Subject: Floor-mounted robot arm for heavy handling, 1,500 a year

Hello,

We build handling cells for foundries and body shops, and we need a six-axis industrial robot arm to sell with them. It has to carry 210 kg, gripper included, with a reach of 2,700 mm to the wrist centre. The load's centre lies up to 200 mm ahead of the tool flange and 240 mm off its axis.

Stations stand all round the robot, so it must serve a full circle with no dead sector. The three main axes should reach at least 75°/s. The tool should turn at 160°/s or more, through at least 300° each way. We need to return to a taught point within 0.15 mm. If the control fails, mechanical stops must catch the three main axes at full speed, load and reach.

The halls are dusty and wet, at 15 to 45 °C, so we ask for IP65. The robot works two shifts a day for ten years.

These interfaces are fixed:
- Tool flange to ISO 9409-1-160-6-M10.
- Floor plates with eight M24 anchors on an 880 mm circle: a pair at each diagonal, 13° apart.
- Our control cabinet, with a 600 V bus, three 32 A drives, three 16 A drives, 24 V and an RS-422 position link. Its cables end in a size 24 B rectangular plug and a 17-pole M23 plug.

Before installation the arm waits in a store, folded, and is moved by forklift. The forks are 150 x 70 mm. With everything it is lifted and stored on, it may weigh 1,310 kg.

We plan 1,500 a year, and aim for a works cost of €24,000 without the cabinet. How and where it is made is up to you.

Regards,
Head of Purchasing, Handling Cells

**Design reasoning**

## What 210 kg does at each joint

I put the flange 230 mm ahead of the wrist centre. The load's centre then lies √(430² + 240²) = 492 mm from the wrist centre, and it weighs 210 × 9.81 = 2,060 N.

A2 stands 350 mm out from A1. The link is 1,250 mm long and the forearm 1,100 mm, offset by 55 mm. Reach is 350 + 1,250 + 1,101 = 2,701 mm.

With the arm level and the wrist turned for the longest lever, the load puts 2,060 × 2.843 = 5,860 Nm on A2. The arm's own weight adds about 6,000 Nm (estimate).

## Choices that set the layout

| Question | Chosen | Alternative, and why it loses |
|---|---|---|
| Helping A2 | hydropneumatic counterbalancer | No help: about 11,860 Nm on a reducer rated 7,000. Counterweight 0.6 m behind A2: 6,250 / (9.81 × 0.6) = 1,060 kg |
| Wrist motors | behind the elbow | At the wrist centre: 42 kg moves 1.45 m forward, adding 42 × 9.81 × 1.45 = 600 Nm to A3, and cables must cross A4 |
| Base and column | ductile iron | Light alloy: the base alone drops from about 250 to 95 kg, but it bends over twice as far at equal walls, and thicker walls make it dearer |
| A1 end stop | trailing dog | A fixed block: its own width and the lug's come off the full circle |

The third row is where the cost aim and repeatability win over mass. It leaves the robot 153 kg too heavy, so base and column must lose that much before release, and still be stiff enough for 0.15 mm and strong enough for the A1 and A2 stops.

## Balancing A2 with oil and nitrogen

A 63 mm cylinder with a 40 mm rod has π/4 × (63² − 40²) = 1,861 mm² of working area. With the link level the oil stands at 204 bar, which gives 38 kN. The pull passes A2 at 164 mm, so it returns 6,250 Nm. With the link upright it pulls almost through A2, but the load's lever is then 1,250 mm shorter.

Hot and fast, the oil may reach 280 bar. The 6 mm wall then bears 28 × 69 / 12 = 161 MPa, against S355's yield of 355. Its weld to the gland must still be worked out for fatigue. A burst disc opens at 330 bar.

## Six axes from two motor sizes

Three 36 Nm and three 12 Nm motors, all for 3,000 rpm, drive the six axes. Cycloidal reducers have little play and carry the joints on their own bearings, helped on A5 by one in the fork's far cheek. On A1, 36 × 209 × 0.8 = 6,020 Nm. On A3 to A6 the reducer's rating is the limit.

| Axis | Load asks | Drive gives, rated | Speed |
|---|---|---|---|
| A1 | no weight, only inertia | 6,000 Nm | 86°/s |
| A2 | 5,830 Nm after the balancer, which pulls least at 10 °C (estimate) | 5,900 Nm | 84°/s |
| A3 | 2,060 × 1.593 = 3,280 Nm, plus the forearm, for which 1,620 Nm is left; its own moment is still to be worked out | 4,900 Nm | 84°/s |
| A4, A5 | 2,060 × 0.492 = 1,010 Nm each | 1,250 and 1,225 Nm | 100 and 110°/s |
| A6 | 2,060 × 0.24 = 490 Nm | 780 Nm | 184°/s |

A1's reducer also takes the tilting moment: about 14 kNm at rest and 24 at A2's peak torque (estimates), against a rating of 29. At 24 kNm the worst anchor sees about 4 × 24 / (8 × 0.88) = 14 kN.

## Three shafts through one forearm

Nested shafts of 42, 30 and 16 mm run from the rear motors to the wrist. The outer two are driven by toothed belts, the inner one directly. The outer shaft turns the hollow A4 reducer. The others pass through it to mitre gears, and belts under the side covers lead on to A5 and A6. No cable enters the wrist, so the tool can turn 350° each way.

The inner shaft spans 938 mm between its hubs. Unsupported, it would whirl at π² × 5,100 × 0.00485 / 0.938² = 278 rad/s, or 2,650 rpm, and it runs at 2,730. Two bushes at its thirds tie it to the stiffer middle shaft, and the pair would whirl at about 5,500 rpm. The price of nesting is that each wrist axis disturbs the next, which the controller must correct.

## Catching an arm that turns past a full circle

A1 travels ±185°. A lug under the column pushes a dog along a channel in the base, then squeezes it against the channel's end. An overrun brings about 4.7 kJ (estimate). The dog's two polyurethane pads hold 765 cm³, so they take 6.1 J/cm³. Polyurethane buffers stop A2 and A3. These are too small: at 84°/s the load alone brings A2 210 × 2.843² × 1.466² / 2 = 1,820 J, or 39 J/cm³ in its 47 cm³, and A3 570 J, or 12 J/cm³. Both need larger buffers and lugs before release, sized for the arm's energy and the drive's push as well, which may cost travel, though not at A2's forward end, as the 2,701 mm reach needs the link level.

## Making 1,500 a year

This volume pays for patterns and core boxes, but not for die-casting tools for metre-long parts.

| Pieces | Material | Process and what it asks |
|---|---|---|
| Base frame, column, wrist body | ductile iron | sand cast; draft, core openings, seats machined after casting |
| Link arm, forearm, swing frame | aluminium A356 | cored sand casting, solution treated and aged, then bored |
| Wrist covers, box hood | aluminium A356 | gravity die cast; 8° and 5° draft |
| Pinions | 16MnCr5 | turned, hobbed, case-hardened; room for the hob to run out |
| Drive shafts | S355 tube, 42CrMo4 ends | sawn and hobbed, then welded |
| Piston rod | 42CrMo4 | turned, ground, hard-chromed |
| Guards, cable cover, junction box | steel DC01 | laser-cut, rolled or bent |

As cast, A356 yields at only about 80 MPa, less than the link arm bears at peak torque (estimate). The heat treatment is therefore part of the casting order. Motors, reducers, mitre gears, bearings, belts and accumulators are bought.

## Cables that follow the arm

A 27 mm harness makes a 1,820 mm loop round the base, rolling between the guard and a sheet drum. It then runs up the column, under the link's cover and over the elbow. The large motors draw 23 A and the small ones 8 A, within the cabinet's 32 and 16 A drives. A board in the rear box reads the six resolvers and answers over RS-422.

## Building and servicing it

1. Close the dog into the base, fit the A1 reducer and lug to the column, and join the two.
2. Add the link arm, then the forearm with its motors and shafts.
3. Build the wrist separately and slide it over the shafts.
4. Pin on the counterbalancer without pressure, then fill and charge it.
5. Lay the harness, close the covers, and bolt on the fork pockets.

Gear rooms have fillers and drains, and the balancer's pivots have grease nipples. A gauge at each axis finds zero again after a motor change.

## Check against the brief

| Target | Verdict |
|---|---|
| 210 kg | rated torque covers it on A4 to A6, but isn't shown to on A2, which has only about 70 Nm in hand (estimate), or on A3; both need sums with the arm's weighed parts; to be tested |
| 2,700 mm reach | met, 2,701 mm |
| Full circle | met, 370° |
| Main axes 75°/s | met, 84°/s at the slowest |
| Tool 160°/s, 300° each way | met, 184°/s and 350° |
| 0.15 mm | to be tested |
| Stops on the main axes | missed on A2 and A3, whose buffers are too small; A1 to be tested |
| IP65 | gear rooms, motors and sockets are sealed, but the joints under the A3 to A6 motors have no seal in the model yet and need one; to be tested |
| 15 to 45 °C | balancer laid out for 10 to 55 °C; to be tested |
| Ten years, two shifts | lives of reducers, bearings and belts to be calculated for the cells' duty; to be tested |
| Flange, anchors, cabinet | met: six M10 on 160 mm; eight 25 mm holes on 880 mm, in pairs 13° apart; size 24 B and 17-pole M23 sockets |
| Forks 150 x 70 mm | met, pockets 188 x 88 mm inside |
| 1,310 kg | missed, about 1,463 kg (estimate) |
| 1,500 a year | the processes suit it, but it isn't shown until machining and assembly hours are planned |
| €24,000 | not costed; iron castings, two motor sizes and sheet covers serve it, but a lighter base and column may add to it |

The model still has the too heavy base and column, and the too small buffers and their lugs on A2 and A3. It also lacks the seals under the A3 to A6 motors.

Known weak spots:
- The harness loop flexes at its limit with nothing in hand, and its twist needs a life test.
- After a full-speed blow on A1, the column must be lifted to renew the dog.
- The forearm may hold a small void in the floor of the elbow reducer's drum, so first castings should be X-rayed there.
- The elbow's buffer lug bears about 140 MPa against a yield of 190 (estimate), and must be recalculated with its larger buffer.

design.py (build123d, millimetres) builds the pieces and their assembly, and ends with product, the parts list, where each made piece names the folder of its shop programs. Part 1 of 5:

FILE: design.py
"""Six-axis industrial robot, 210 kg payload and 2,700 mm reach, folded and standing on its transport skids."""

import functools
import math
from bisect import bisect
from collections import namedtuple
from itertools import accumulate, chain

from build123d import *


# ---------------------------------------------------------------- ways to place things

X, Y, Z = Vector(1, 0, 0), Vector(0, 1, 0), Vector(0, 0, 1)
CUT = Mode.SUBTRACT
MIDDLE = ((0, 0),)

# Machined features. Each lies on a plane whose z points out of the metal.
Holes = namedtuple("Holes", "plane points d depth kind above pitch", defaults=("drill", 0, None))  # kind: drill, tap, ream, flat or sink
Seat = namedtuple("Seat", "plane d height inner chamfer", defaults=(0, 0))  # round; the plane is its floor
Pocket = namedtuple("Pocket", "plane length width radius height")  # oblong; the plane is its floor
Relief = namedtuple("Relief", "d start end")  # a groove inside a bore, for a seal, or for a broach to run out in
Sector = namedtuple("Sector", "radius width half corner")  # part of a ring, so many degrees to each side of +x


def facing(normal, x=0, y=0, z=0):
    """The plane through a point that looks along a normal."""
    normal = Vector(normal).normalized()
    across = X if abs(normal.X) < 1e-6 else Y if abs(normal.Y) < 1e-6 else Z.cross(normal)
    return Plane((x, y, z), x_dir=across, z_dir=normal)


def polar(radius, angle):
    return radius * math.cos(math.radians(angle)), radius * math.sin(math.radians(angle))


def ring(diameter, count, start=0):
    return [polar(diameter / 2, start + 360 * k / count) for k in range(count)]


def corners(length, width):
    return [(a * length / 2, b * width / 2) for a, b in ((1, 1), (-1, 1), (-1, -1), (1, -1))]


def pair(distance):
    return [(-distance / 2, 0), (distance / 2, 0)]


def land(radius, start, end):
    """A straight stretch of a turned profile."""
    return [(radius, start), (radius, end)]


def groove(radius, clip, at):
    """A circlip's groove in a profile that runs toward +z."""
    return [(radius, at), (clip.groove / 2, at), (clip.groove / 2, at + clip.slot), (radius, at + clip.slot)]


def spots(holes, lift=0):
    """A place at the mouth of each hole."""
    return [holes.plane.location * Pos(x, y, lift) for x, y in holes.points]


def about_y(angle):
    """A turn that lifts +x toward +z."""
    return Rot(0, -angle, 0)


# ---------------------------------------------------------------- axes and pose

SHOULDER_X, SHOULDER_Z = 350, 750
LINK_LENGTH, ELBOW_DROP, FOREARM_LENGTH, FLANGE_REACH = 1250, 55, 1100, 230
POSE = {"A1": 13, "A2": -124, "A3": 127, "A4": 0, "A5": 83, "A6": 90}
LIMITS = {"A1": (-185, 185), "A2": (-146, 0), "A3": (-119, 155), "A4": (-350, 350), "A5": (-125, 125), "A6": (-350, 350)}
MASTER = {"A1": -20, "A2": -90, "A3": 90, "A4": 0, "A5": 90, "A6": 0}  # where each gauge stands over its notch

# ---------------------------------------------------------------- standard parts

PITCH = {3: 0.5, 4: 0.7, 5: 0.8, 6: 1, 8: 1.25, 10: 1.5, 12: 1.75, 16: 2, 20: 2.5}
CLEAR = {3: 3.4, 4: 4.5, 5: 5.5, 6: 6.6, 8: 9, 10: 11, 12: 13.5, 16: 17.5, 20: 22}
CAP_HEAD = {3: (5.5, 2.5), 4: (7, 3), 5: (8.5, 4), 6: (10, 5), 8: (13, 6), 10: (16, 8), 12: (18, 10), 16: (24, 14), 20: (30, 17)}  # ISO 4762: head, key
BUTTON_HEAD = {3: (5.7, 2), 4: (7.6, 2.5), 5: (9.5, 3), 6: (10.5, 4), 8: (14, 5)}  # ISO 7380
SUNK_HEAD = 13.44  # ISO 10642 M6
NUT = {6: (10, 5.2), 12: (18, 10.8), 30: (46, 30)}  # ISO 4032 and ISO 10513: flats, height
CLINCH = (8.7, 11, 4)  # self-clinching nut M6: shank, body, height
PULL_THREAD, DOWEL_LENGTH = {10: 6, 16: 8}, 40  # ISO 8735
DOWEL_POSITION = 0.02  # the diameter of the zone for the holes of two round dowels
DIAMOND_LAND, DIAMOND_WAIST = 1.5, 7  # the relieved head of a diamond pin
WASHER, LOCK_WASHER, SHAFT_WASHER, SKID_WASHER, TERMINAL = 1.6, 0.7, 2, 4, 1
PLAY = 0.04  # off a sliding shaft's diameter; half of it comes off the h7 pilot of a motor or a reducer
GRIP = 0.007  # on the radius of a bearing's tight seat or a dowel: the middle of the k5, N6 and m6 fits
NEEDLE_GRIP = 0.05  # off the bore for a needle bearing
H7 = 0.02  # on the diameter of such a pilot's seat: a main pinion stands 0.04 off its cranks' centre at most
BOND = 0.04  # on a diameter, for retaining compound
LEAD = 0.8  # lead-in chamfer
EDGE_BREAK = 0.3  # on cut edges that a hand meets: by the chamfer mill, in the tumbler or, where it is drawn, at the bench
Bearing = namedtuple("Bearing", "bore outside width")
B6004, B6006, B6009, B6805 = Bearing(20, 42, 12), Bearing(30, 55, 13), Bearing(45, 75, 16), Bearing(25, 37, 7)
B61808, B61810, B61820, B16013 = Bearing(40, 52, 7), Bearing(50, 65, 7), Bearing(100, 125, 13), Bearing(65, 100, 11)
B2207, RNA4908 = Bearing(35, 72, 28), Bearing(48, 62, 22)
Circlip = namedtuple("Circlip", "groove outside thickness slot")  # DIN 471
CLIP20, CLIP25, CLIP45, CLIP65 = Circlip(19, 25, 1.2, 1.3), Circlip(23.9, 28.5, 1.2, 1.3), Circlip(42.5, 52, 1.75, 1.85), Circlip(62, 71, 2.5, 2.65)
KEY_WIDTH, KEY_LENGTH, KEY_SUNK, KEYWAY_DEPTH = 6, 18, 3.5, 2.8  # DIN 6885 A
KEYWAY_PLAY = 0.08  # on the width of a hub's keyway for a motor's key: DIN 6885, fit D10; a set screw locks each such hub
SHIM = 1  # a pack of DIN 988 rings

# Servomotors with IEC 60072 faces, FF215 and FF165
Motor = namedtuple("Motor", "square length flange pilot circle screw hole shaft shaft_length key")
MAIN_MOTOR = Motor(192, 280, 16, 180, 215, 12, 14.5, 38, 42, 10)  # with a short shaft, to order
WRIST_MOTOR = Motor(155, 220, 14, 130, 165, 10, 11, 24, 58, 8)
MOTOR_SPIGOT, MOTOR_KEYWAY = 4, 3.3
MOTOR_SEAM, MOTOR_STEP = 2, 8  # at the front shield and the resolver's cap
SOCKET_RISE, SOCKET_REACH, SOCKET_BACK = 24, 30, {"power": 100, "resolver": 56}  # angled sockets: M40 for the main motors' power, M23 for the rest
SOCKET_TURN = 20  # the main motors' sockets are turned so far toward the rear, to lead the cables clear of the castings

# Cycloidal reducers; lengths run from the carrier's mounting face into the unit
Reducer = namedtuple("Reducer", "carrier pilot flange length nose head seat case_circle case_count case_screw carrier_points carrier_screw module")
CRANK_ANGLES = (90, 210, 330)
BETWEEN_CRANKS = [a + 60 + 10.5 * (k - 2.5) for a in CRANK_ANGLES for k in range(6)]
# With the rated load at full reach, the main bearings of A1 carry 14 kN m at rest, 20 while A2 starts in 0.7 s, and 24 at A2's peak torque; they are rated for 29, and for 58 in an emergency stop.
A1_GEAR = Reducer(400, 440, 485, 140, 22, 60, 90, 462, 24, 12, [polar(185, a) for a in BETWEEN_CRANKS], 16, 2)
MAIN_GEAR = Reducer(320, 353, 395, 140, 22, 60, 90, 374, 24, 12, [polar(145, a) for a in BETWEEN_CRANKS], 16, 2)
ELBOW_SCREWS = 112
ELBOW_GEAR = Reducer(253, 284, 325, 125, 20, 50, 75, 304, 24, 12, [polar(ELBOW_SCREWS, a) for a in BETWEEN_CRANKS], 12, 1.5)
A4_GEAR = Reducer(150, 196, 196, 96, 30, 96, 30, 177, 12, 8, ring(126, 12, 15), 10, None)
A5_GEAR = Reducer(160, 180, 221, 57, 4, 14, 28, 203, 16, 8, [p for k, p in enumerate(ring(116, 12)) if k % 6], 10, None)
A6_GEAR = Reducer(136, 150, 184, 78, 7, 16, 37, 166, 12, 8, ring(119, 12, 15), 8, None)
PINION_TEETH, CRANK_TEETH, RING_PINS = 17, 68, 52  # 209 to 1 with the case held
CRANK_FACE, CRANK_ROOM, CARRIER_PILOT, CASE_PILOT = (3, 20), 23, 10, 20
DISCS, BACK_PLATE = (50, 100), 6
CRANK_SHAFT, INPUTS = 32, {A4_GEAR.carrier: 56, A5_GEAR.carrier: 32, A6_GEAR.carrier: 32}
WRIST_RATIOS = {"A4": 159, "A5": 141, "A6": 89}
CORD, CORD_DEPTH, CORD_SLOT, CORD_AT = 3, 2.4, 4, 5.5  # O-rings on the reducers' pilots
MOTOR_CORD, MOTOR_CORD_DEPTH, MOTOR_CORD_SLOT = 2, 1.6, 2.7  # O-rings under the A1 and A2 motors
SEAL_WALL, SEAL_WIDTH, STEM_SEAL = 5, 8, Bearing(30, 47, 4)
# The A4 reducer's oil ports lie between two O-rings, both in the forearm's own bore. The rear ring sits on a smaller tail, and so passes the ports without touching them
A4_PORT, A4_FRONT_CORD, A4_REAR_CORD, A4_TAIL, A4_TAIL_FROM = 81, 58, 90, 194, 74
# Every gear room runs in oil, with a filler and a drain.
# The flange sealant on the carriers' faces, and the sealing threadlocker on all screws but the earth screws, aren't drawn

# Conduit holders, buffers and plugs
ELBOW_CONDUIT, HOLDER_BALL = 48, 72
Clamp = namedtuple("Clamp", "bore rise ring screws")
CONDUIT_CLAMP, HARNESS_CLAMP, CLAMP_WIDTH, CLAMP_FOOT = Clamp(56, 44, 82, 102), Clamp(26, 28, 38, 52), 40, 12
BUFFER, BUFFER_SCREWS, BUFFER_PLATE = (54, 44, 25), 28, 6
PLUG_THREAD, PLUG_PITCH, PLUG_LENGTH = 16, 1.5, 8  # DIN 906 plugs, which seal in their tapered thread; drawn parallel
PLUG_SUNK, OIL_WAY = 2, 8
NIPPLE_THREAD, NIPPLE_PITCH, NIPPLE_LENGTH = 10, 1, 5.5  # DIN 71412 A

# Mastering gauges, z from the cartridge's seat. In place of the cap a probe is screwed on; it pushes the feeler pin onto a stud in the other link, and finds the stud's notch
GAUGE_THREAD, GAUGE_LENGTH, GAUGE_REACH, GAUGE_FLATS, GAUGE_HEXAGON, GAUGE_TOP = 10, 13, 20, 16, (2, 14), 24
PROBE_THREAD, PROBE_PITCH, PROBE_FROM = 14, 1, 16
FEELER, FEELER_BORE, FEELER_ROOM, FEELER_SPRING, FEELER_CLIP = 4.95, 5, 8, (2, 18), Circlip(3.2, 7.3, 0.6, 1.1)  # DIN 6799
FEELER_CLIPS = (-GAUGE_LENGTH - FEELER_CLIP.thickness, FEELER_SPRING[1])  # the spring pushes on the upper one, and holds the pin clear of the stud
GAUGE_PROFILE = [(FEELER_BORE / 2, -GAUGE_LENGTH), (4, -GAUGE_LENGTH), *land(GAUGE_THREAD / 2, 1 - GAUGE_LENGTH, -3), *land(3.9, -3, 0), *land(9.5, 0, GAUGE_HEXAGON[1]), *land(6.2, GAUGE_HEXAGON[1], PROBE_FROM),
                 *land(PROBE_THREAD / 2, PROBE_FROM, GAUGE_TOP - 1), (6, GAUGE_TOP), *land(FEELER_ROOM / 2, GAUGE_TOP, FEELER_SPRING[0]), (FEELER_BORE / 2, FEELER_SPRING[0])]
FEELER_PROFILE = [(0, 1 - GAUGE_REACH), (0.3, 1 - GAUGE_REACH), (FEELER / 2, 4.8 - GAUGE_REACH), *groove(FEELER / 2, FEELER_CLIP, FEELER_CLIPS[0]),
                  *groove(FEELER / 2, FEELER_CLIP, FEELER_CLIPS[1] + FEELER_CLIP.thickness - FEELER_CLIP.slot), (FEELER / 2, GAUGE_TOP - 2.5), (2, GAUGE_TOP - 2), (0, GAUGE_TOP - 2)]
NOTCH_HEAD, NOTCH_SHANK, NOTCH = 12, 8, 2
NOTCH_PROFILE = [(0, -NOTCH_SHANK), (3.5, -NOTCH_SHANK), *land(NOTCH_SHANK / 2 + 2 * GRIP, 0.5 - NOTCH_SHANK, 0), *land(8, 0, NOTCH_HEAD - 1), (7, NOTCH_HEAD), (0, NOTCH_HEAD)]
BRACKET, BRACKET_NOSE, BRACKET_SCREWS, BRACKET_FOOT = (98, 24, 10), 12, [(60, 0), (78, 0)], Pos(69, 0)  # it holds the A4 and A6 cartridges out over the joint
BRACKET_GAP = GAUGE_REACH - BRACKET[2] + NOTCH_HEAD
BRACKET_HOLES = [Holes(facing(Z, z=BRACKET[2]), BRACKET_SCREWS, CLEAR[6], BRACKET[2] + 1), Holes(facing(Z, z=BRACKET[2]), MIDDLE, GAUGE_THREAD, BRACKET[2] + 3, "tap")]


def cord_groove(radius, at):
    return [(radius, at - CORD_SLOT / 2), (radius - CORD_DEPTH, at - CORD_SLOT / 2), (radius - CORD_DEPTH, at + CORD_SLOT / 2), (radius, at + CORD_SLOT / 2)]


def clamp_holes(plane, clamp=CONDUIT_CLAMP):
    return Holes(plane, pair(clamp.screws), 8, 16, "tap")


def clamp_pad(plane, height):
    return Pocket(plane, CONDUIT_CLAMP.screws + 30, CLAMP_WIDTH + 10, 10, height)


def buffer_holes(plane):
    return Holes(plane, pair(BUFFER_SCREWS), 8, 14, "tap")


def motor_holes(plane, motor, depth=24):
    return Holes(plane, ring(motor.circle, 4, 45), motor.screw, depth, "tap")


def case_points(gear):
    """The A5 reducer has no screw on +x, where the A6 drive passes."""
    return ring(gear.case_circle, gear.case_count)[1:] if gear == A5_GEAR else ring(gear.case_circle, gear.case_count, 180 / gear.case_count)


def case_holes(plane, gear, depth):
    return Holes(plane, case_points(gear), gear.case_screw, depth, "tap")


def gauge_hole(plane, sunk=6):
    return [Holes(plane.offset(sunk), MIDDLE, 25, sunk, "flat"), Holes(plane, MIDDLE, GAUGE_THREAD, GAUGE_REACH, "tap")]


def notch_hole(plane):
    """The seat of a notch stud; the notch runs along x."""
    return [Holes(plane.offset(NOTCH_HEAD), MIDDLE, 18, NOTCH_HEAD, "flat"), Holes(plane, MIDDLE, NOTCH_SHANK, NOTCH_SHANK + 0.5, "ream")]


def bracket_seat(plane):
    return [Pocket(Plane(plane.location * BRACKET_FOOT), 54, 42, 10, 3), Holes(plane, BRACKET_SCREWS, 6, 12, "tap")]


def post_hole(plane):
    return [Holes(plane.offset(8), MIDDLE, 24, 8, "flat"), Holes(plane, MIDDLE, 8, 13, "tap")]


def earth_hole(plane):
    """For the ring terminal of the protective conductor, which leaves along x."""
    return Holes(plane, MIDDLE, 6, 12, "tap")


def earth_face(hole):
    """Faced, and masked against the paint."""
    return Seat(hole.plane, 26, 3)


def plug_thread(plane, depth, points=MIDDLE):
    return Holes(plane, points, PLUG_THREAD, depth, "tap", 0, PLUG_PITCH)


def plug_hole(plane, depth):
    return [Holes(plane.offset(6), MIDDLE, 28, 6, "flat"), plug_thread(plane, depth)]


def oil_port(plane, reach):
    return [plug_thread(plane, PLUG_LENGTH + 2 * PLUG_SUNK), Holes(plane, MIDDLE, OIL_WAY, reach)]


def nipple_hole(plane, depth):
    return Holes(plane, MIDDLE, NIPPLE_THREAD, depth, "tap", 0, NIPPLE_PITCH)


def sealed_motor_seat(plane, depth):
    """The recess for the O-ring under a main motor's flange, and the bore for its pilot."""
    return [Seat(plane.offset(-MOTOR_CORD_DEPTH), MAIN_MOTOR.pilot + 2 * MOTOR_CORD_SLOT, MOTOR_CORD_DEPTH, 168), Seat(plane.offset(-depth), MAIN_MOTOR.pilot + H7, depth - MOTOR_CORD_DEPTH, 168, 0.3)]


# ---------------------------------------------------------------- base; z from its underside

SKID, SKID_LENGTH = 85, 970
FOOT_RADIUS, FOOT_FLAT, FOOT_PAD, TROUGH_FLOOR = 470, 412, 3, 28
A1_FACE = 207  # the reducer's carrier on the pedestal
PEDESTAL_WALL = 34
GUARD_LOW, GUARD_HIGH, GUARD_SHEET, GUARD_ARC = (407, 104), (377, 293), 1.5, 179.6  # inside radius and height of each edge
GUARD_SLOPE = math.degrees(math.atan2(GUARD_LOW[0] - GUARD_HIGH[0], GUARD_HIGH[1] - GUARD_LOW[1]))
LIP_TOP = 130
LIP_RADIUS = GUARD_LOW[0] - (LIP_TOP - GUARD_LOW[1]) * math.tan(math.radians(GUARD_SLOPE))
BASE_PROFILE = [(0, FOOT_PAD), (FOOT_RADIUS, FOOT_PAD), (466, 62, 25), (414, 103, 6), (GUARD_LOW[0] + 0.1, 103), GUARD_LOW, (LIP_RADIUS, LIP_TOP, 3), (388, LIP_TOP, 5),
                (384, TROUGH_FLOOR, 25), (242, TROUGH_FLOOR, 22), (234, A1_FACE + 14, 4), (196, A1_FACE + 14), (195, A1_FACE + 4), (0, A1_FACE + 4)]
PEDESTAL_ROOM = [(0, -40), (222, -40), (225, FOOT_PAD), (219, A1_FACE - 38, 5), (162, A1_FACE - 38, 5), (148, A1_FACE - 16, 8), (0, A1_FACE - 16)]
FOOT_ROOM, FOOT_ROOM_ARC = [(402, -30), (452, -30), (454, FOOT_PAD), (452, 52, 10), (402, 90, 8), (400, FOOT_PAD)], 62
DIAGONALS = (45, 135, 225, 315)
ANCHOR_RADIUS, ANCHOR_SPREAD, ANCHOR_SEAT = 440, 6.5, 50
ANCHOR_POINTS = [polar(ANCHOR_RADIUS, a + s * ANCHOR_SPREAD) for a in DIAGONALS for s in (-1, 1)]
ANCHOR_HOLES = Holes(facing(Z, z=ANCHOR_SEAT), ANCHOR_POINTS, 25, ANCHOR_SEAT + 6, above=36)  # for M24 anchors
SKID_POINTS = [p for p in ANCHOR_POINTS if abs(p[1]) > abs(p[0])]
SKID_X, SKID_Y = SKID_POINTS[0]
SKID_HOLES = Holes(facing(Z), pair(2 * SKID_X), 8.5, 72)
ANCHOR_POCKETS = [Pocket(Plane(Rot(0, 0, a) * Pos(449, 0, ANCHOR_SEAT)), 82, 180, 12, 54) for a in DIAGONALS]
FOOT_FACES = [Pocket(Plane(Rot(0, 0, a) * Pos(422, 0, 0) * Rot(180, 0, 0)), 104, 190, 26, 4) for a in DIAGONALS]
BASE_TOP = Seat(facing(Z, z=A1_FACE + CARRIER_PILOT), 476, 4, 380)
BASE_PILOT = Seat(facing(Z, z=A1_FACE), A1_GEAR.carrier + H7, CARRIER_PILOT, 0, LEAD)
BASE_SCREW_FACE = Seat(facing(-Z, z=A1_FACE - PEDESTAL_WALL), 402, 4, 316)
A1_CARRIER = facing(Z, z=A1_FACE)
BASE_CARRIER_HOLES = Holes(A1_CARRIER, A1_GEAR.carrier_points, CLEAR[16], PEDESTAL_WALL + 6)
DRAIN_MOUTH = facing(Y, 0, 235.5, A1_FACE - 19)  # behind the guard
DRAIN_AT, GUTTER_FROM, GUTTER_WIDTH, GUTTER_DEPTH = 188, 152, 14, 5
BASE_DRAIN = [Holes(A1_CARRIER, [(0, DRAIN_AT)], 12, 19), plug_thread(DRAIN_MOUTH, 44)]
# A gutter leads the oil from a crank gear's room, under the carrier's face, to the drain; it is kept free of sealant
BASE_GUTTER = Pocket(Plane((0, (GUTTER_FROM + DRAIN_AT) / 2, A1_FACE - GUTTER_DEPTH), x_dir=Y, z_dir=Z), DRAIN_AT - GUTTER_FROM + GUTTER_WIDTH, GUTTER_WIDTH, GUTTER_WIDTH / 2, GUTTER_DEPTH)
GUARD_HOLE, GUARD_SCREW_UP, GUARD_SCREW_ANGLES = 7, 13, (-82, -36, 36, 82)
GUARD_HOLES = [Holes(Plane(Rot(0, 0, half + a) * Pos(GUARD_LOW[0], 0, GUARD_LOW[1]) * Rot(0, 90 - GUARD_SLOPE, 0) * Pos(-GUARD_SCREW_UP, 0)), MIDDLE, 6, 11, "tap")
               for half in (0, 180) for a in GUARD_SCREW_ANGLES]
CABLE_GATE, GATE_FLOOR = 250, TROUGH_FLOOR + 3  # the gap in the foot behind the junction box
TROUGH_DRAINS = Holes(facing(Z, z=GATE_FLOOR), [*[polar(325, a) for a in (-90, -30, 30, 90)], *[polar(385, a) for a in (168, 192)]], 8, GATE_FLOOR)
A1_TRACK, NOTCH_POST_ANGLE, NOTCH_POST_TOP = 260, 265, 274  # the mastering stud has a post of its own, which nothing strikes
NOTCH_POST = Sector(A1_TRACK, 24, 3, 5)
A1_NOTCH = notch_hole(Plane(Rot(0, 0, NOTCH_POST_ANGLE) * Pos(A1_TRACK, 0, NOTCH_POST_TOP - 2)))
BASE_EARTH = earth_hole(Plane((-400, 10, TROUGH_FLOOR + 7), x_dir=X, z_dir=Z))

# Hard stop of A1, behind the guard: a trailing dog, made of a polyurethane buffer between two steel shoes, slides in a channel at the rear of the pedestal.
# A lug under the column enters by a lane in either end wall, pushes the dog along, and from 186 degrees on squeezes it against the other wall
# At full reach, load and speed the robot brings 4.1 kJ, and its drive 0.6 before it trips. The buffer's 760 cm3 take that at 6 J a cm3, in 14 degrees and with 130 kN at the end.
# The lug then bears 140 MPa, and the channel's outer wall 180. The buffer is renewed after such a blow.
DOG, DOG_RADIUS, DOG_DEPTH, DOG_WALL, DOG_PLAY = Plane(BASE_TOP.plane.origin, x_dir=-X, z_dir=Z), 296, 80, 20, 0.5
DOG_TRACK = Sector(DOG_RADIUS, 80, 65.5, 9.5)
DOG_HOUSING, DOG_LANE, DOG_LANE_DEPTH = Sector(DOG_RADIUS - 5, DOG_TRACK.width + 2 * DOG_WALL + 10, 73, 6), Sector(DOG_RADIUS, 38, 78, 4), 70
DOG_SHOE = Sector(DOG_RADIUS, DOG_TRACK.width - DOG_PLAY, 2.7, DOG_TRACK.corner)
PAD, PAD_RADIUS, PAD_MITRE = 70, DOG_RADIUS - 2, 9.6  # two lengths of round bar, mitred to follow the channel
PAD_HALF = PAD_RADIUS * math.tan(math.radians(PAD_MITRE))
DOG_TRAVEL = DOG_TRACK.half - 2 * (PAD_MITRE + DOG_SHOE.half)
DOG_COVER, DOG_COVER_THICK = Sector(344, 56, 73, 20), 8  # it keeps the dog down, and carries the upper strand of the harness's loop
DOG_HOLES = Holes(DOG, [polar(DOG_RADIUS + (DOG_TRACK.width + DOG_WALL) / 2, a) for a in range(-69, 70, 23)], 6, 16, "tap")
DOG_COVER_HOLES = Holes(facing(Z, z=DOG_COVER_THICK), DOG_HOLES.points, CLEAR[6], DOG_COVER_THICK + 1, "sink")
CLAMP_ANGLE = 222  # both ends of the harness's loop, with A1 at 0
BASE_CLAMP = Plane(Rot(0, 0, CLAMP_ANGLE) * Pos(DOG_RADIUS, 0, TROUGH_FLOOR + 4))
BASE_CLAMP_HOLES = clamp_holes(BASE_CLAMP.offset(FOOT_PAD - BASE_CLAMP.origin.Z).reverse(), HARNESS_CLAMP)._replace(depth=BASE_CLAMP.origin.Z)
DOG_DRAINS = Holes(BASE_CLAMP.offset(DOG.origin.Z - DOG_DEPTH - BASE_CLAMP.origin.Z), BASE_CLAMP_HOLES.points, 14, DOG_WALL + 2)  # the clamp's screws go in through these
# The harness, 27 across, rolls upright in the lane between the guard and a sheet drum, which keeps it off the stop's lug and channel
LOOP_GUIDE, LOOP_GUIDE_TOP, LOOP_GUIDE_ARCH = 316, 262, (DOG_HOUSING.half + 1.5, DOG.origin.Z + DOG_COVER_THICK + 1)  # inside radius; it arches over the dog's housing
DRAIN_WINDOW, GUIDE_FOOT, GUIDE_FOOT_THICK, GUIDE_FOOT_ANGLES = 36, Sector(LOOP_GUIDE - 17, 34, 4, 2), 3, (-75, 0, 75)
GUIDE_HOLES = Holes(facing(Z, z=TROUGH_FLOOR), [polar(GUIDE_FOOT.radius, a) for a in GUIDE_FOOT_ANGLES], 6, 11, "tap")

# Junction box; its plane is the plate's outside, x toward the robot's near side and y up
BOX_TILT, BOX_SHEET, BOX_BEND = 13, 3, 3
BOX = Plane((-474, 0, 96), x_dir=-Y, z_dir=(-math.cos(math.radians(BOX_TILT)), 0, math.sin(math.radians(BOX_TILT))))
BOX_HALF, BOX_BELOW, BOX_ABOVE = 190, 86, 108  # the flat part of the plate
BOX_PLATE = [(-BOX_HALF, -BOX_BELOW), (BOX_HALF, -BOX_BELOW), (BOX_HALF, BOX_ABOVE), (-BOX_HALF, BOX_ABOVE)]
BOX_SIDE = [(0, -BOX_BELOW), (40, -BOX_BELOW), (40, -30), (98, 40), (98, BOX_ABOVE), (0, BOX_ABOVE)]  # depth, height
BOX_TOP = [(-BOX_HALF, 0), (BOX_HALF, 0), (BOX_HALF, 92), (70, 44), (-70, 44), (-BOX_HALF, 92)]  # width, depth
POST_Y, POST_WIDTH, POST_DEPTH = 142, 26, 34
BOX_POINTS = [(s * POST_Y, v) for s in (-1, 1) for v in (-62, 88)]
BOX_HOLES = Holes(BOX.offset(-BOX_SHEET), BOX_POINTS, 6, 16, "tap")
HOOD_AT, HOOD, HOOD_DRAFT, HOOD_WALL, HOOD_CORNER, HOOD_SCREWS = (97, -2), (184, 158, 131), 5, 5, 24, 136
HOOD_GASKET, HOOD_GAP, SEAL_WASHER, STUD = 6, 4, 1, 12  # foam, free and squeezed
PILLAR = HOOD_GAP + HOOD[2] - HOOD_WALL  # the hood is screwed down on two of these
BOARD, BOARD_AT, BOARD_HOLES, BOARD_RISE, STANDOFF = (120, 84, 1.6), (HOOD_AT[0], 24), corners(110, 74), 13, 4.2
RESOLVER_PINS, DATA_PINS = "SIN# VMID COS# VMID TEMP# GND REF+ REF-", "+24V GND TX+ TX- RX+ RX-"
RESOLVER_PLUGS_AT, DATA_PLUG_AT = [(-49.5 + 18 * k, -23) for k in range(6)], (-44, 27)  # pin 1 of each socket
GROMMET_AT, GROMMET_HOLE = (80, -46), 44
GROMMET_WAYS, GROMMET_WAY = [*ring(24, 6, 180), (0, 0)], 6.4  # six resolver cables round the data lead
X30_AT, X30_CUTOUT, X30_SCREWS = (-84, 0), (36, 108, 3), corners(32, 130)  # Han 24 B bulkhead housing with a module for each motor
X30_SHELL, X30_FLANGE, X30_GLAND = (56, 118, 44), 6, 64  # the closed shell behind it
X30_WAYS = 7
X30_EARTH_BAR = X30_WAYS * len(LIMITS) + 1
X31_AT, X31_HOLE, X31_SCREWS = (-34, 54), 20, corners(22, 22)  # M23 flange socket
EARTH_POINTS, X30_BACK, X31_BACK = [(-30, -50), (-14, 14)], 14, 12

# ---------------------------------------------------------------- column; z from the base's underside

PLATE_Z, PLATE_RADIUS, PLATE = A1_FACE + A1_GEAR.seat, 416, 20
PLATE_TOP = PLATE_Z + PLATE
A1_MOTOR_Z = PLATE_Z + 80
TUB_PROFILE = [(346, PLATE_Z + 5), (395, PLATE_Z + 5), (395, PLATE_TOP - 1), (368, PLATE_TOP + 2, 18), (363, 408, 6), (350, 408, 6)]
SKIRT_PROFILE = [(356, PLATE_Z + 4), (409, PLATE_Z + 4), (408, 348, 20), (372, 396, 12), (356, 396)]
SKIRT_RAMP = [(90, PLATE_Z), (-170, 400), (-440, 400), (-440, PLATE_Z)]
DOME_PROFILE = [(0, PLATE_Z + 5), (246, PLATE_Z + 5), (241, A1_MOTOR_Z - 4, 25), (136, A1_MOTOR_Z - 4), (132, A1_MOTOR_Z + 4), (0, A1_MOTOR_Z + 4)]
DOME_ROOM = [(0, PLATE_Z - 50), (212, PLATE_Z - 50), (216, PLATE_Z), (216, PLATE_Z + CASE_PILOT - 2), (222, PLATE_Z + CASE_PILOT - 2), (222, PLATE_Z + 58, 5), (86, PLATE_Z + 58), (86, A1_MOTOR_Z + 10), (0, A1_MOTOR_Z + 10)]
COLUMN_WALL = 12
# height, rear, front, near, far, fullness (far, near), widest line
COLUMN_ROWS = [(305, -292, 392, -126, 292, (2.1, 4), -30), (390, -290, 378, -126, 284, (2.1, 4), -30), (470, -274, 412, -126, 266, (2.1, 4), -30),
               (550, -236, 462, -126, 242, (2.1, 4), -30), (630, -172, 490, -126, 214, (2.1, 4), -30), (710, -92, 496, -126, 184, (2.1, 4), -30),
               (790, -2, 490, -126, 150, (2.2, 4), -30), (870, 102, 470, -124, 112, (2.3, 4), -30), (945, 232, 430, -120, 50, (2.4, 4), -30)]
RIB_Y = (-132, -117)
RIB_OUTLINE = [(-350, PLATE_Z + 5), (150, PLATE_Z + 5), (230, 620), (250, 958), (40, 866, 300), (-80, 772, 300), (-350, 704, 30)]
WELL_OUTLINE = [(114, RIB_Y[1] - 1, 20), (114, 178, 70), (-215, 178, 150), (-215, RIB_Y[1] - 1, 40)]  # the A1 motor goes in here
A2_FACE, A2_MOTOR_Y, SHOULDER_EDGE = -75, -9, -134
SHOULDER_PROFILE = [(0, SHOULDER_EDGE), (236, SHOULDER_EDGE, 8), (238, -10, 260), (190, 118, 12), (0, 118)]
SHOULDER_ROOM = [(0, -190), (208, -190), (208, A2_FACE - 6, 6), (182, A2_FACE - 6), (178, A2_FACE - 14), (156, A2_FACE - 14), (156, A2_FACE - 4), (86, A2_FACE - 4), (86, A2_MOTOR_Y + 4),
                 (172, A2_MOTOR_Y + 4), (184, -56, 8), (220, -56, 8), (214, 10, 100), (184, 92, 10), (174, 96), (174, 260), (0, 260)]
TUNNEL_AT, TUNNEL = (296, 456), 104
BALANCER_Y, TRUNNION_X, TRUNNION_Z, LUG_GAP, LUG = -305, -304, 625, 132, 50
OUTER_LUG = [(-372, 410, 20), (-130, 410, 60), (-40, 440, 20), (-40, 485, 20), (-278, 713, 25), (-356, 713, 20)]
INNER_LUG = [(-366, 400), (-150, 400), (-278, 700, 25), (-354, 700, 20)]
CRADLE = [(-480, 470), (-480, 414), (-380, 372, 80), (-230, 372, 80), (-128, 404), (-128, 470), (-168, 470), (-250, 412, 40), (-360, 412, 40), (-442, 470)]
CRADLE_X = (-352, -140)
FORK, FORK_WALL, FORK_CORNER, FORK_PLATE = (435, 200, 100), 6, 12, (260, 145, 15)
FORK_BOLTS, FORK_BOLT_Z, FORK_RISE, FORK_PLATE_RISE = 180, 468, 82, 44
NEAR_FORK = facing(-Y, -168, BALANCER_Y - LUG_GAP - LUG, FORK_BOLT_Z)
FAR_FORK = Plane((-20, 330, FORK_BOLT_Z), x_dir=-X, z_dir=Y)
FORK_HOLES = [Holes(plane, pair(FORK_BOLTS), 20, 34, "tap") for plane in (NEAR_FORK, FAR_FORK)]
FORK_FACES = [Pocket(facing(-Y, -206, NEAR_FORK.origin.Y, 562), 380, 350, 26, 3), Pocket(FAR_FORK, 270, 90, 26, 3)]
INNER_LUG_FACE = Seat(facing(Y, TRUNNION_X, BALANCER_Y + LUG_GAP + LUG, TRUNNION_Z), 80, 8)
TRUNNION_PIN, TRUNNION_GROOVE = 62, 56
TRUNNION_BORES = [Seat(facing(s * Y, TRUNNION_X, BALANCER_Y + s * (LUG_GAP - 1), TRUNNION_Z), TRUNNION_PIN, LUG + 1, 0, LEAD) for s in (-1, 1)]
TRUNNION_LOCKS = [Holes(facing(-X, TRUNNION_X - back, BALANCER_Y + s * (LUG_GAP + LUG / 2), TRUNNION_Z), MIDDLE, 10, back - TRUNNION_GROOVE / 2, "tap") for s, back in ((-1, 57), (1, 53))]
COLUMN_FACE = Seat(facing(-Z, z=PLATE_Z), 504, 4, 420)
COLUMN_PILOT = Seat(facing(-Z, z=PLATE_Z + CASE_PILOT), A1_GEAR.pilot + H7, CASE_PILOT, 428, LEAD)
COLUMN_CASE_HOLES = case_holes(COLUMN_FACE.plane, A1_GEAR, 18)
A1_MOTOR = facing(Z, z=A1_MOTOR_Z)
A1_MOTOR_FACE = Pocket(A1_MOTOR, 194, 194, 12, 4)
A1_MOTOR_SEAT = sealed_motor_seat(A1_MOTOR, 23)
A1_MOTOR_HOLES = motor_holes(A1_MOTOR, MAIN_MOTOR, 26)
A1_FILLER = plug_hole(facing(Z, -160, 0, A1_MOTOR_Z - 6), 20)
A2_CARRIER = facing(-Y, SHOULDER_X, A2_FACE, SHOULDER_Z)
SHOULDER_FACE = Seat(A2_CARRIER.offset(CARRIER_PILOT), 372, 4, 300)
SHOULDER_PILOT = Seat(A2_CARRIER, MAIN_GEAR.carrier + H7, CARRIER_PILOT, 168, LEAD)
SHOULDER_HOLES = Holes(A2_CARRIER, MAIN_GEAR.carrier_points, CLEAR[16], A2_MOTOR_Y - A2_FACE + 6)
A2_MOTOR = facing(Y, SHOULDER_X, A2_MOTOR_Y, SHOULDER_Z)
A2_MOTOR_FACE = Seat(A2_MOTOR, 322, 4, 168)
A2_MOTOR_SEAT = sealed_motor_seat(A2_MOTOR, A2_MOTOR_Y - A2_FACE + 1)
A2_MOTOR_HOLES = motor_holes(A2_MOTOR, MAIN_MOTOR)
SLOT_RADIUS, SLOT_WIDTH, SLOT_ANGLES = 335, 80, (150, 189)  # the harness rises through the plate here
SLOT_MOUTH = Rot(0, 0, 160) * Pos(394, 0, PLATE_TOP - 1) * Rot(0, 0, 90)
SLOT_COVER, SLOT_SCREWS = (130, 34, 4), 104
SLOT_PAD = Pocket(Plane(SLOT_MOUTH), SLOT_COVER[0] + 14, SLOT_COVER[1] + 8, 10, 3)
SLOT_HOLES = Holes(SLOT_PAD.plane, pair(SLOT_SCREWS), 6, 11, "tap")
PLATE_DRAINS = Holes(COLUMN_FACE.plane, [polar(272, 50), polar(300, 110)], 8, PLATE + 2)
LOOP_CLAMP = Plane(Rot(0, 0, CLAMP_ANGLE) * Pos(339, 0, PLATE_Z - 4) * Rot(180, 0, 0))
COLUMN_CLAMPS = [Plane(Rot(0, 0, 122) * Pos(350, 0, PLATE_TOP + 6)), Plane((140, 284, 398), x_dir=Z, z_dir=(*polar(1, 70), 0))]
# The lug of the A1 stop, z down from the plate. Two dowels take the blow's shear, and four screws its moment
STRIKER, STRIKER_REACH, STRIKER_FOOT_THICK, STRIKER_NECK = COLUMN_FACE.plane, 142, 30, 75
STRIKER_FOOT, STRIKER_ROOT, STRIKER_TIP = Sector(DOG_RADIUS, 36, 27, 8), Sector(DOG_RADIUS, 31, 15, 6), Sector(DOG_RADIUS, 26, 10.5, 3)
STRIKER_BED, STRIKER_BACKING = Sector(DOG_RADIUS, 44, 28, 10), Sector(DOG_RADIUS - 16, 84, 28, 10)
STRIKER_THREADS = Holes(STRIKER, [polar(DOG_RADIUS, s * a) for a in (18.5, 24) for s in (-1, 1)], 16, 29, "tap")
STRIKER_SOCKETS = Holes(STRIKER, [polar(DOG_RADIUS, s * 8) for s in (-1, 1)], 16, DOWEL_LENGTH / 2 + 2, "ream")
STRIKER_HOLES = [Holes(facing(Z, z=STRIKER_FOOT_THICK + 2), STRIKER_THREADS.points, 26, 2, "flat"), Holes(facing(Z, z=STRIKER_FOOT_THICK), STRIKER_THREADS.points, CLEAR[16], STRIKER_FOOT_THICK + 1)]
STRIKER_DOWELS = STRIKER_SOCKETS._replace(plane=facing(-Z), depth=DOWEL_LENGTH / 2)
A1_GAUGE_AT = polar(A1_TRACK, NOTCH_POST_ANGLE - MASTER["A1"])
A1_GAUGE = gauge_hole(facing(Z, *A1_GAUGE_AT, A1_NOTCH[0].plane.origin.Z + GAUGE_REACH), 14)
COLUMN_EARTH = earth_hole(Plane((-40, 388, PLATE_TOP + 2), x_dir=-X, z_dir=Z))
POST_RISE, POST_BORES = 42, {"column post": 12, "front post": 20, "top post": 16, "rear post": 10}  # cable posts
COLUMN_POST = facing(Y, -20, 238, 560)
A2_TRACK, A2_EAR = 256, 16  # an ear on top of the shoulder
A2_GAUGE = gauge_hole(Plane(Pos(SHOULDER_X, 0, SHOULDER_Z) * Rot(0, MASTER["A2"], 0) * facing(Y, A2_TRACK, SHOULDER_EDGE + A2_EAR).location))

# ---------------------------------------------------------------- link arm; x from A2 to A3, z toward its back

LINK_WALL = 14
# along, front, back, inner face, outer face, fullness (outer, inner), widest line; depths are measured toward -y
LINK_ROWS = [(-40, -214, 204, 146, 330, (2.2, 2.4), 176), (110, -212, 184, 146, 364, (2.1, 2.4), 172), (230, -194, 160, 143, 389, (2, 2.2), 170), (420, -160, 136, 142, 420, (2.1, 2.2), 176),
             (610, -137, 126, 150, 434, (2.6, 2.2), 204), (760, -125, 122, 160, 438, (3.1, 2.2), 228), (900, -118, 117, 170, 438, (3.6, 2.2), 245), (1020, -112, 112, 176, 432, (3.9, 2.2), 250),
             (1130, -120, 120, 178, 424, (3.9, 2.2), 252), (1240, -136, 136, 180, 410, (3.9, 2.2), 252)]
LINK_HOLLOW = [(120, 100), (1140, 100), (1140, 304, 10), (1000, 330, 20), (970, 450), (220, 450), (220, 330), (180, 276, 8), (62, 276, 8), (10, 250, 4), (10, 240, 4), (120, 240)]
HUB_RADIUS, HUB_EDGE, HUB_FACE = 228, 138, 250
HUB_SEAT = MAIN_GEAR.seat - A2_FACE
HUB_PROFILE = [(0, HUB_EDGE), (HUB_RADIUS, HUB_EDGE, 4), (HUB_RADIUS, 200, 150), (220, HUB_FACE, 12), (0, HUB_FACE)]
HUB_ROOM = [(0, 90), (204, 90), (204, HUB_SEAT - 4), (172, HUB_SEAT - 4), (172, HUB_SEAT + 51), (165, HUB_SEAT + 58), (0, HUB_SEAT + 58)]
LOWER_SCOOP = [(-120, HUB_FACE - 44), (214, 372), (214, 520), (-120, 520)]
SCOOP_LIP, SCOOP_LIP_FROM = [LOWER_SCOOP[0], (214, 386), *LOWER_SCOOP[2:]], -150  # the front edge of the scoop stands up as a lip
UPPER_SCOOP = [(985, 440), (1120, 330, 140), (1420, 306), (1420, 520), (985, 520)]
A3_FACE, HEAD_WALL = 205, 30
HEAD_PROFILE = [(0, A3_FACE - 14), (150, A3_FACE - 14, 5), (156, 255, 300), (146, 345), (0, 345)]
HEAD_ROOM = [(0, A3_FACE + HEAD_WALL + 4), (127, A3_FACE + HEAD_WALL + 4), (140, 370), (140, 470), (0, 470)]
HEAD_RELIEF = [(0, 150), (176, 150), (168, A3_FACE - 13), (122, A3_FACE - 13), (122, A3_FACE - 4), (0, A3_FACE - 4)]
COVER_RADIUS, COVER_CROWN, COVER_ENDS, COVER_WIDTH, COVER_SHEET = 3000, (840, 430), (-11.8, 2.9), 104, 2  # crown: along, depth; ends in degrees from it
COVER_CENTRE = (COVER_CROWN[0], COVER_CROWN[1] - COVER_RADIUS)
COVER_SCREW_ANGLES, COVER_SCREWS = (-11.5, -6.1, -2.1, 2.5), 88
COVER_NOTCH = (COVER_WIDTH - COVER_SCREWS + 6, 6)  # each screw sits in a notch in the cover's edge
COVER_HOLES = [Holes(Plane(Pos(COVER_CENTRE[0], -COVER_CENTRE[1]) * Rot(0, 0, a) * Pos(0, -COVER_RADIUS) * Rot(90, 0, 90)), pair(COVER_SCREWS), 5, 10, "tap") for a in COVER_SCREW_ANGLES]
TROUGH_WIDTH, TROUGH_DEPTH, CORE_WINDOWS = 68, 48, (380, 640, 900)
TROUGH_MOUTHS = {324: [(150, -62), (172, -62), (242, -30), (150, -30)], 378: [(960, -30), (1015, -50), (1040, -50), (1040, -30)]}  # by the depth of the floor
EYE_AT, EYE_WIDTH, EYE_SHANK, HEEL_GAP, HEEL_FACE = (-35, 165), 44, 52, 54, 365
HEEL_OUTLINE = [(-104, 196, 52), (-8, 236, 48), (200, 76, 30), (150, 16, 20), (40, 96, 150), (-110, 92, 42)]
HEEL_BRIDGE = [(52, 114, 8), (150, 14, 18), (196, 70, 26), (92, 150, 12)]
BRIDGE_ROOM = [(80, 116, 5), (148, 46, 5), (168, 70, 8), (96, 127, 5)]
LINK_DRAINS = Holes(facing(Y, y=-HUB_EDGE), [(x + along, 0) for x in CORE_WINDOWS for along, _ in pair(50)], 8, 56)
HUB_FACE_SEAT = Seat(facing(Y, y=-HUB_SEAT), 402, 4, 330)
HUB_PILOT = Seat(facing(Y, y=-HUB_SEAT - 51), MAIN_GEAR.pilot + H7, 51, 326, LEAD)
HUB_HOLES = case_holes(HUB_FACE_SEAT.plane, MAIN_GEAR, 29)
A3_CARRIER = facing(Y, LINK_LENGTH, -A3_FACE)
HEAD_FACE = Seat(A3_CARRIER.offset(CARRIER_PILOT), 320, 4, 236)
HEAD_PILOT = Seat(A3_CARRIER, ELBOW_GEAR.carrier + H7, CARRIER_PILOT, 0, LEAD)
HEAD_HOLES = Holes(A3_CARRIER, ELBOW_GEAR.carrier_points, CLEAR[12], HEAD_WALL + 6)
HEAD_FLOOR = Seat(facing(-Y, LINK_LENGTH, -A3_FACE - HEAD_WALL), 248, 4)
WASHER_PLATE = (22, 4)  # spreads the pull of six carrier screws over the light alloy
HEAD_PLUGS = plug_thread(HEAD_FLOOR.plane, HEAD_WALL + 4, [polar(100, -a) for a in CRANK_ANGLES[:2]])
HUB_PLUGS = plug_thread(facing(-Y, y=-HUB_FACE), 31, [(-135, 45), (-55, -130)])  # filler and drain with the link level
HEEL = facing(-Y, EYE_AT[0], -HEEL_FACE, EYE_AT[1])
EYE_PIN, EYE_PIN_LENGTH, EYE_PIN_SEAT = 45, 104, 91
HEEL_SPOT = Seat(HEEL.offset(-1), 54, 2)
HEEL_BORE = Seat(HEEL.offset(-1 - EYE_PIN_LENGTH), EYE_PIN, EYE_PIN_LENGTH, 0, LEAD)
HEEL_HOLE = Holes(HEEL_BORE.plane, MIDDLE, 12, 23, "tap")
LINK_CLAMPS = [Plane((140, -306, -42), x_dir=Z, z_dir=-Y), Plane((1048, -356, -30), x_dir=Z, z_dir=-Y)]
LINK_BALL = Plane(Pos(4, -30, 78) * Rot(0, 0, 225) * Rot(0, 45, 0))  # the upper holder aims the elbow's loop away from the link
LINK_EARTH = earth_hole(Plane((242, -326, 20), x_dir=-X, z_dir=-Y))
A2_NOTCH = notch_hole(facing(Y, A2_TRACK, SHOULDER_EDGE + A2_EAR - GAUGE_REACH - NOTCH_HEAD))
A3_TRACK, A3_GAUGE_ANGLE, A3_GAUGE_Y = 195, 130, -188
A3_EAR = [(-173, 166, 4), (-191, 166, 4), (-191, 132), (-240, 108), (-200, 50), (-173, 118, 20)]  # y, z
A3_GAUGE = gauge_hole(Plane(Pos(LINK_LENGTH, 0) * about_y(A3_GAUGE_ANGLE) * facing(-Y, A3_TRACK, A3_GAUGE_Y).location))
LINK_CLAMP_PADS = [clamp_pad(plane, 62) for plane in LINK_CLAMPS]
RAIL, RAIL_SUNK, RAIL_Y, RAIL_ANGLES, RAIL_SCREWS = (40, 16), 9, -161, (-130, -70), (-123, -100, -77)  # trip cam for the A2 range switch, an option that isn't fitted
RAIL_HOLES = [Holes(Plane(about_y(a) * Pos(HUB_RADIUS, RAIL_Y) * Rot(0, 90, 0)), MIDDLE, 8, 15, "tap") for a in RAIL_SCREWS]
DRESS_PADS = [((535, -212, 146), (130, 50, 60)), ((524, -196, -146), (40, 40, 26))]  # for tool cable holders
DRESS_HOLES = [Holes(facing(-Y, x, -depth, -88), MIDDLE, 10, 20, "tap") for x, depth in ((310, 386), (470, 405))]  # for their clips
DRESS_BOSS = 12  # a flat boss, on which the drill starts square
STOP_Y = -162
BACK_BUFFER = facing(Z, 338, STOP_Y, 172)
FRONT_LUG = about_y(-141) * Pos(240, STOP_Y)
BACK_STOP = Plane(Pos(SHOULDER_X, 0, SHOULDER_Z) * Rot(0, LIMITS["A2"][0], 0) * BACK_BUFFER.offset(BUFFER[2] + 0.5).location)

FRONT_BUFFER = Plane(Pos(SHOULDER_X, 0, SHOULDER_Z) * Rot(0, LIMITS["A2"][1], 0) * FRONT_LUG * Pos(20, 0, -18.5 - BUFFER[2]))

# ---------------------------------------------------------------- counterbalancer; along its axis from the trunnions

BARREL_SECTION = (250, 156, 310, 50)  # width, height of the sides, height, width of the ridge
BARREL_BORE, HEAD_BACK, BARREL_FROM, BARREL_TO, CAP_THICK, HEAD_GROWTH = 220, -193, 62, 350, 33, 4
TIE_POINTS, TIE_LENGTH, TIE_IN, TIE_WASHER = ring(258, 6, 30), 360, 23, 2.5
BALANCER_ROOM = [(0, HEAD_BACK + 13), (BARREL_BORE / 2, HEAD_BACK + 13, 6), (BARREL_BORE / 2 + 3, BARREL_FROM + 3), (0, BARREL_FROM + 3)]
TRUNNION_FACE, TRUNNION_FLOAT, FINE_PITCH = LUG_GAP - 2, 0.3, 2
BALANCER_HEAD_FACE = Pocket(facing(Z, z=BARREL_FROM), 300, 350, 26, 3)
BALANCER_HEAD_HOLES = Holes(BALANCER_HEAD_FACE.plane, TIE_POINTS, 12, 27, "tap")
BALANCER_VENT = Holes(facing(-Y, 0, -BARREL_SECTION[2] / 2, HEAD_BACK + 30), MIDDLE, 6, 50)  # it airs the piston's back, and shows a leak
TRUNNION_FACES = [Seat(facing(s * X, s * TRUNNION_FACE), 100, 3) for s in (-1, 1)]
TRUNNION_WALL, TRUNNION_WINDOW = 26, 56  # a boss inside the head carries each needle bearing over its width, and a shoulder takes its thrust
TRUNNION_SEATS = [Seat(face.plane.offset(-RNA4908.width), RNA4908.outside - NEEDLE_GRIP, RNA4908.width, 0, 0.5) for face in TRUNNION_FACES]
TRUNNION_WINDOWS = [Seat(face.plane.offset(-TRUNNION_WALL - 2), TRUNNION_WINDOW, TRUNNION_WALL + 2 - RNA4908.width) for face in TRUNNION_FACES]
ROD, ROD_LENGTH, ROD_THREAD, ROD_END, EYE_NECK, EYE_OUTSIDE = 40, 360, 30, 28, 75, 100  # between the shoulders
CAP_RECESS = Seat(facing(-Z, z=5), 96, 5, 0, LEAD)  # centres the gland on the bush
CAP_BORE = Seat(facing(-Z, z=CAP_THICK + 1), 50, CAP_THICK + 1 - CAP_RECESS.height, 0, LEAD)
CAP_HOLES = Holes(facing(Z, z=CAP_THICK), TIE_POINTS, CLEAR[12], CAP_THICK + 2)
CUFF, CUFF_STRETCH, BAND_CLIP = 10, 0.4, Bearing(66, 67.2, 7)  # the bellows are stretched over bush and rod, and held by band clips; the rod's clip is left out
BUSH_PROFILE = [(ROD / 2, -4), (ROD / 2 + 1, -5), *land(32.5, -5, 0), *land(CAP_BORE.d / 2 + 0.025, 0, 44), (24.5, 45), (ROD / 2 + 1, 45), (ROD / 2, 44)]
ROD_TIP = [(13.5, 0), (13.5, 4), (ROD_THREAD / 2, 4), (ROD_THREAD / 2, ROD_END - 1.5), (13.5, ROD_END), (0, ROD_END)]
# The counterbalancer is hydropneumatic: as the link leans, the piston drives oil from round the rod into two nitrogen accumulators
# Charged to 160 bar at 20 degrees C with the link upright, it pulls 30 kN; with the link level, 186 further out, 204 bar and 38 kN, which gives 6,250 N m.
# Hot and at full speed it reaches 280 bar and 52 kN, and the cylinder's wall then bears 160 MPa.
# Over its whole range, from 10 to 55 degrees C and with or without the payload, A2 is left 5,830 N m at most; its drive holds 5,900.
CYLINDER, CYLINDER_SPIGOT, GLAND, GLAND_THICK, GLAND_SOCKET = Bearing(63, 75, 300), 74, 210, 50, 6  # z from the cap's inside
CYLINDER_END, GLAND_BACK = -GLAND_THICK - CYLINDER.width, facing(-Z, z=-GLAND_THICK)
CYLINDER_PROFILE = [(CYLINDER.bore / 2 + 1.5, CYLINDER_END), *land(CYLINDER.outside / 2, CYLINDER_END, -GLAND_THICK), *land((CYLINDER_SPIGOT - PLAY) / 2, -GLAND_THICK, GLAND_SOCKET - GLAND_THICK),
                    *land(CYLINDER.bore / 2, GLAND_SOCKET - GLAND_THICK, CYLINDER_END + 5)]
GLAND_PROFILE = [*land(CYLINDER_SPIGOT / 2, GLAND_SOCKET - GLAND_THICK, -GLAND_THICK), (GLAND / 2 - 1, -GLAND_THICK), *land(GLAND / 2, 1 - GLAND_THICK, -1), (GLAND / 2 - 1, 0),
                 *land((CAP_RECESS.d - PLAY) / 2, 0, 3.5), (CAP_RECESS.d / 2 - 1, 4.5), *land(33, 4.5, -0.5), *land(ROD / 2 + 0.2, -0.5, -24), *land(CYLINDER.bore / 2, -24, GLAND_SOCKET - GLAND_THICK)]
GLAND_HOLES = Holes(GLAND_BACK, ring(180, 4, 45), CLEAR[8], GLAND_THICK + 1)
CAP_THREADS = Holes(facing(-Z), GLAND_HOLES.points, 8, 18, "tap")
ROD_SEAL, PISTON_SEAL, GUIDE_STRIP = Bearing(ROD, 50, 8), Bearing(53, CYLINDER.bore, 8), Bearing(60, CYLINDER.bore - PLAY, 15)  # the seals' grooves are to ISO 5597
ROD_SEAL_GROOVE = Relief(ROD_SEAL.outside, -8 - ROD_SEAL.width, -8)
ACCUMULATOR, ACCUMULATOR_AT, ACCUMULATOR_THREAD, FITTING_STUD = (70, 440), 73.5, 22, 12  # ports to ISO 9974
ACCUMULATOR_PORTS = Holes(GLAND_BACK, [(0, s * ACCUMULATOR_AT) for s in (1, -1)], ACCUMULATOR_THREAD, FITTING_STUD + 3, "tap", 0, PLUG_PITCH)
SERVICE_PORTS = plug_thread(facing(Z), FITTING_STUD + 3, ACCUMULATOR_PORTS.points)  # above, the coupling by which it is filled, bled and let down; below, a burst disc
GLAND_WAYS = [Holes(GLAND_BACK, ACCUMULATOR_PORTS.points, OIL_WAY, GLAND_THICK - FITTING_STUD),
              *[Holes(Plane(Pos(0, s * ACCUMULATOR_AT, -23) * Rot(s * 108, 0, 0) * Pos(0, 0, 46)), MIDDLE, OIL_WAY, 46) for s in (1, -1)]]
CAP_WINDOWS = Holes(facing(Z, z=CAP_THICK), SERVICE_PORTS.points, 34, CAP_THICK + 2)
PISTON_LENGTH, PISTON_RIM, PISTON_SEAL_AT, GUIDE_STRIP_AT = 48, CYLINDER.bore / 2 - 0.2, -14, -40  # z from the rod's shoulder
PISTON_PROFILE = [(ROD_THREAD / 2, -PISTON_LENGTH), (PISTON_RIM - 1, -PISTON_LENGTH), (PISTON_RIM, 1 - PISTON_LENGTH),
                  *[p for seal, at in ((GUIDE_STRIP, GUIDE_STRIP_AT), (PISTON_SEAL, PISTON_SEAL_AT)) for p in ((PISTON_RIM, at), *land(seal.bore / 2, at, at + seal.width), (PISTON_RIM, at + seal.width))],
                  (PISTON_RIM, -1), (PISTON_RIM - 1, 0), (ROD_THREAD / 2 + LEAD, 0), (ROD_THREAD / 2, -2)]
# The rod is held by the hexagon on its tail while the piston's lock nut and the eye are tightened to 480 N m, which keeps 80 kN on each shoulder
ROD_FLATS, ROD_HEXAGON, NUT_THREAD, ROD_SPIGOT = 22, (-98, -84), 2 - PISTON_LENGTH, (ROD_THREAD - PLAY) / 2
ROD_PROFILE = [(0, ROD_HEXAGON[0]), *land(13, *ROD_HEXAGON), *land(ROD_SPIGOT, ROD_HEXAGON[1] + 2, NUT_THREAD), *land(13.5, NUT_THREAD, NUT_THREAD + 4), (ROD_SPIGOT, NUT_THREAD + 4),
               *cord_groove(ROD_SPIGOT, PISTON_SEAL_AT), (ROD_SPIGOT, 0), (19.5, 0), *land(ROD / 2 - PLAY, 0.5, ROD_LENGTH - 3), (19, ROD_LENGTH), *[(r, ROD_LENGTH + z) for r, z in ROD_TIP]]
EYE_BORE = Seat(facing(-Z, z=B2207.width / 2), B2207.outside - 4 * GRIP, (EYE_WIDTH + B2207.width) / 2, 0, LEAD)
EYE_MOUTH = Seat(facing(Z, z=B2207.width / 2 - 1), 65, (EYE_WIDTH - B2207.width) / 2 + 1)
EYE_RELIEF = Pocket(facing(-Z, 44, 0, 0.5 - B2207.width / 2), 48, EYE_PIN + 3, 10, (EYE_WIDTH - B2207.width) / 2 + 0.5)  # the eye slides in over the spacer
EYE_NIPPLE = Plane(Rot(0, 0, 115) * facing(X, EYE_OUTSIDE / 2).location)
EYE_GREASE = [nipple_hole(EYE_NIPPLE, 7), Holes(EYE_NIPPLE, MIDDLE, 4, 16)]
EYE_HOLE = Holes(facing(-X, -EYE_NECK), MIDDLE, ROD_THREAD, ROD_END + 4, "tap", 0, FINE_PITCH)
# The eye's set screw locks it in a dimple, which is drilled into the rod through this hole once the eye is tight; the dimple isn't drawn
EYE_LOCK = Holes(facing(-Y, 17 - EYE_NECK, -EYE_SHANK / 2), MIDDLE, 8, 15, "tap")
EYE_SPACER = HEEL_BORE.plane.origin.Y - BALANCER_Y - B2207.width / 2  # the pin's shoulder clamps the bearing's inner ring on it, and so centres the eye in the cast gap
EYE_SPACER_PROFILE = [(B2207.bore / 2, 0), (21.5, 0), *land((EYE_PIN - PLAY / 2) / 2, 1, EYE_SPACER), (B2207.bore / 2, EYE_SPACER)]
EYE_PIN_PROFILE = [(6.75, 1), (16.5, 1), *land((B2207.bore - PLAY / 2) / 2, 2, EYE_SPACER + B2207.width), *land((EYE_PIN - PLAY / 2) / 2, EYE_SPACER + B2207.width, EYE_PIN_LENGTH - 1), (21.5, EYE_PIN_LENGTH),
                   *land(10, EYE_PIN_LENGTH, EYE_PIN_SEAT), (6.75, EYE_PIN_SEAT)]
TRUNNION_BODY, TRUNNION_HEAD = LUG_GAP + LUG - TRUNNION_FACE, 6
TRUNNION_PROFILE = [(0, -RNA4908.width), (RNA4908.bore / 2 - 1, -RNA4908.width), *land((RNA4908.bore - PLAY) / 2, 1 - RNA4908.width, TRUNNION_FLOAT), (30, TRUNNION_FLOAT), *land((TRUNNION_PIN - PLAY) / 2, 1.3, 21.5),
                    *land(TRUNNION_GROOVE / 2, 21.5, 32.5), *land((TRUNNION_PIN - PLAY) / 2, 32.5, TRUNNION_BODY), *land(35, TRUNNION_BODY, TRUNNION_BODY + TRUNNION_HEAD - 1),
                    (34, TRUNNION_BODY + TRUNNION_HEAD), (0, TRUNNION_BODY + TRUNNION_HEAD)]
TRUNNION_END = facing(Z, z=TRUNNION_BODY + TRUNNION_HEAD)
# The nipple's thread also takes a puller; the grease comes out on the journal's unloaded side
TRUNNION_GREASE = [nipple_hole(TRUNNION_END, 14), Holes(TRUNNION_END, MIDDLE, 8, TRUNNION_END.origin.Z + RNA4908.width / 2 + 2), Holes(facing(X, RNA4908.bore / 2, 0, -RNA4908.width / 2), MIDDLE, 3, 20)]

# ---------------------------------------------------------------- forearm; x along A4 from the elbow, z from the A4 line

ARM_BACK, ARM_FRONT, ARM_WALL, MOTOR_PITCH = -240, 650, 11, 160
# along, underside, top, half width, fullness
ARM_SECTIONS = [(ARM_BACK - 4, -260, 254, 90, 7), (-170, -252, 250, 98, 4.6), (-60, -226, 228, 114, 3.2), (60, -189, 198, 124, 2.6), (190, -156, 168, 127, 2.3),
                (245, -146, 151, 127, 2.2), (300, -138, 128, 126, 2.1), (420, -127, 123, 124, 2), (540, -123, 123, 122, 2), (ARM_FRONT + 4, -122, 122, 121, 2)]
ARM_ROWS = [(x, low, high, -half, half, n, 0) for x, low, high, half, n in ARM_SECTIONS]
ELBOW_SEAT, A3_MOTOR_Y = A3_FACE - ELBOW_GEAR.seat, 110
ELBOW = facing(-Y, z=ELBOW_DROP)
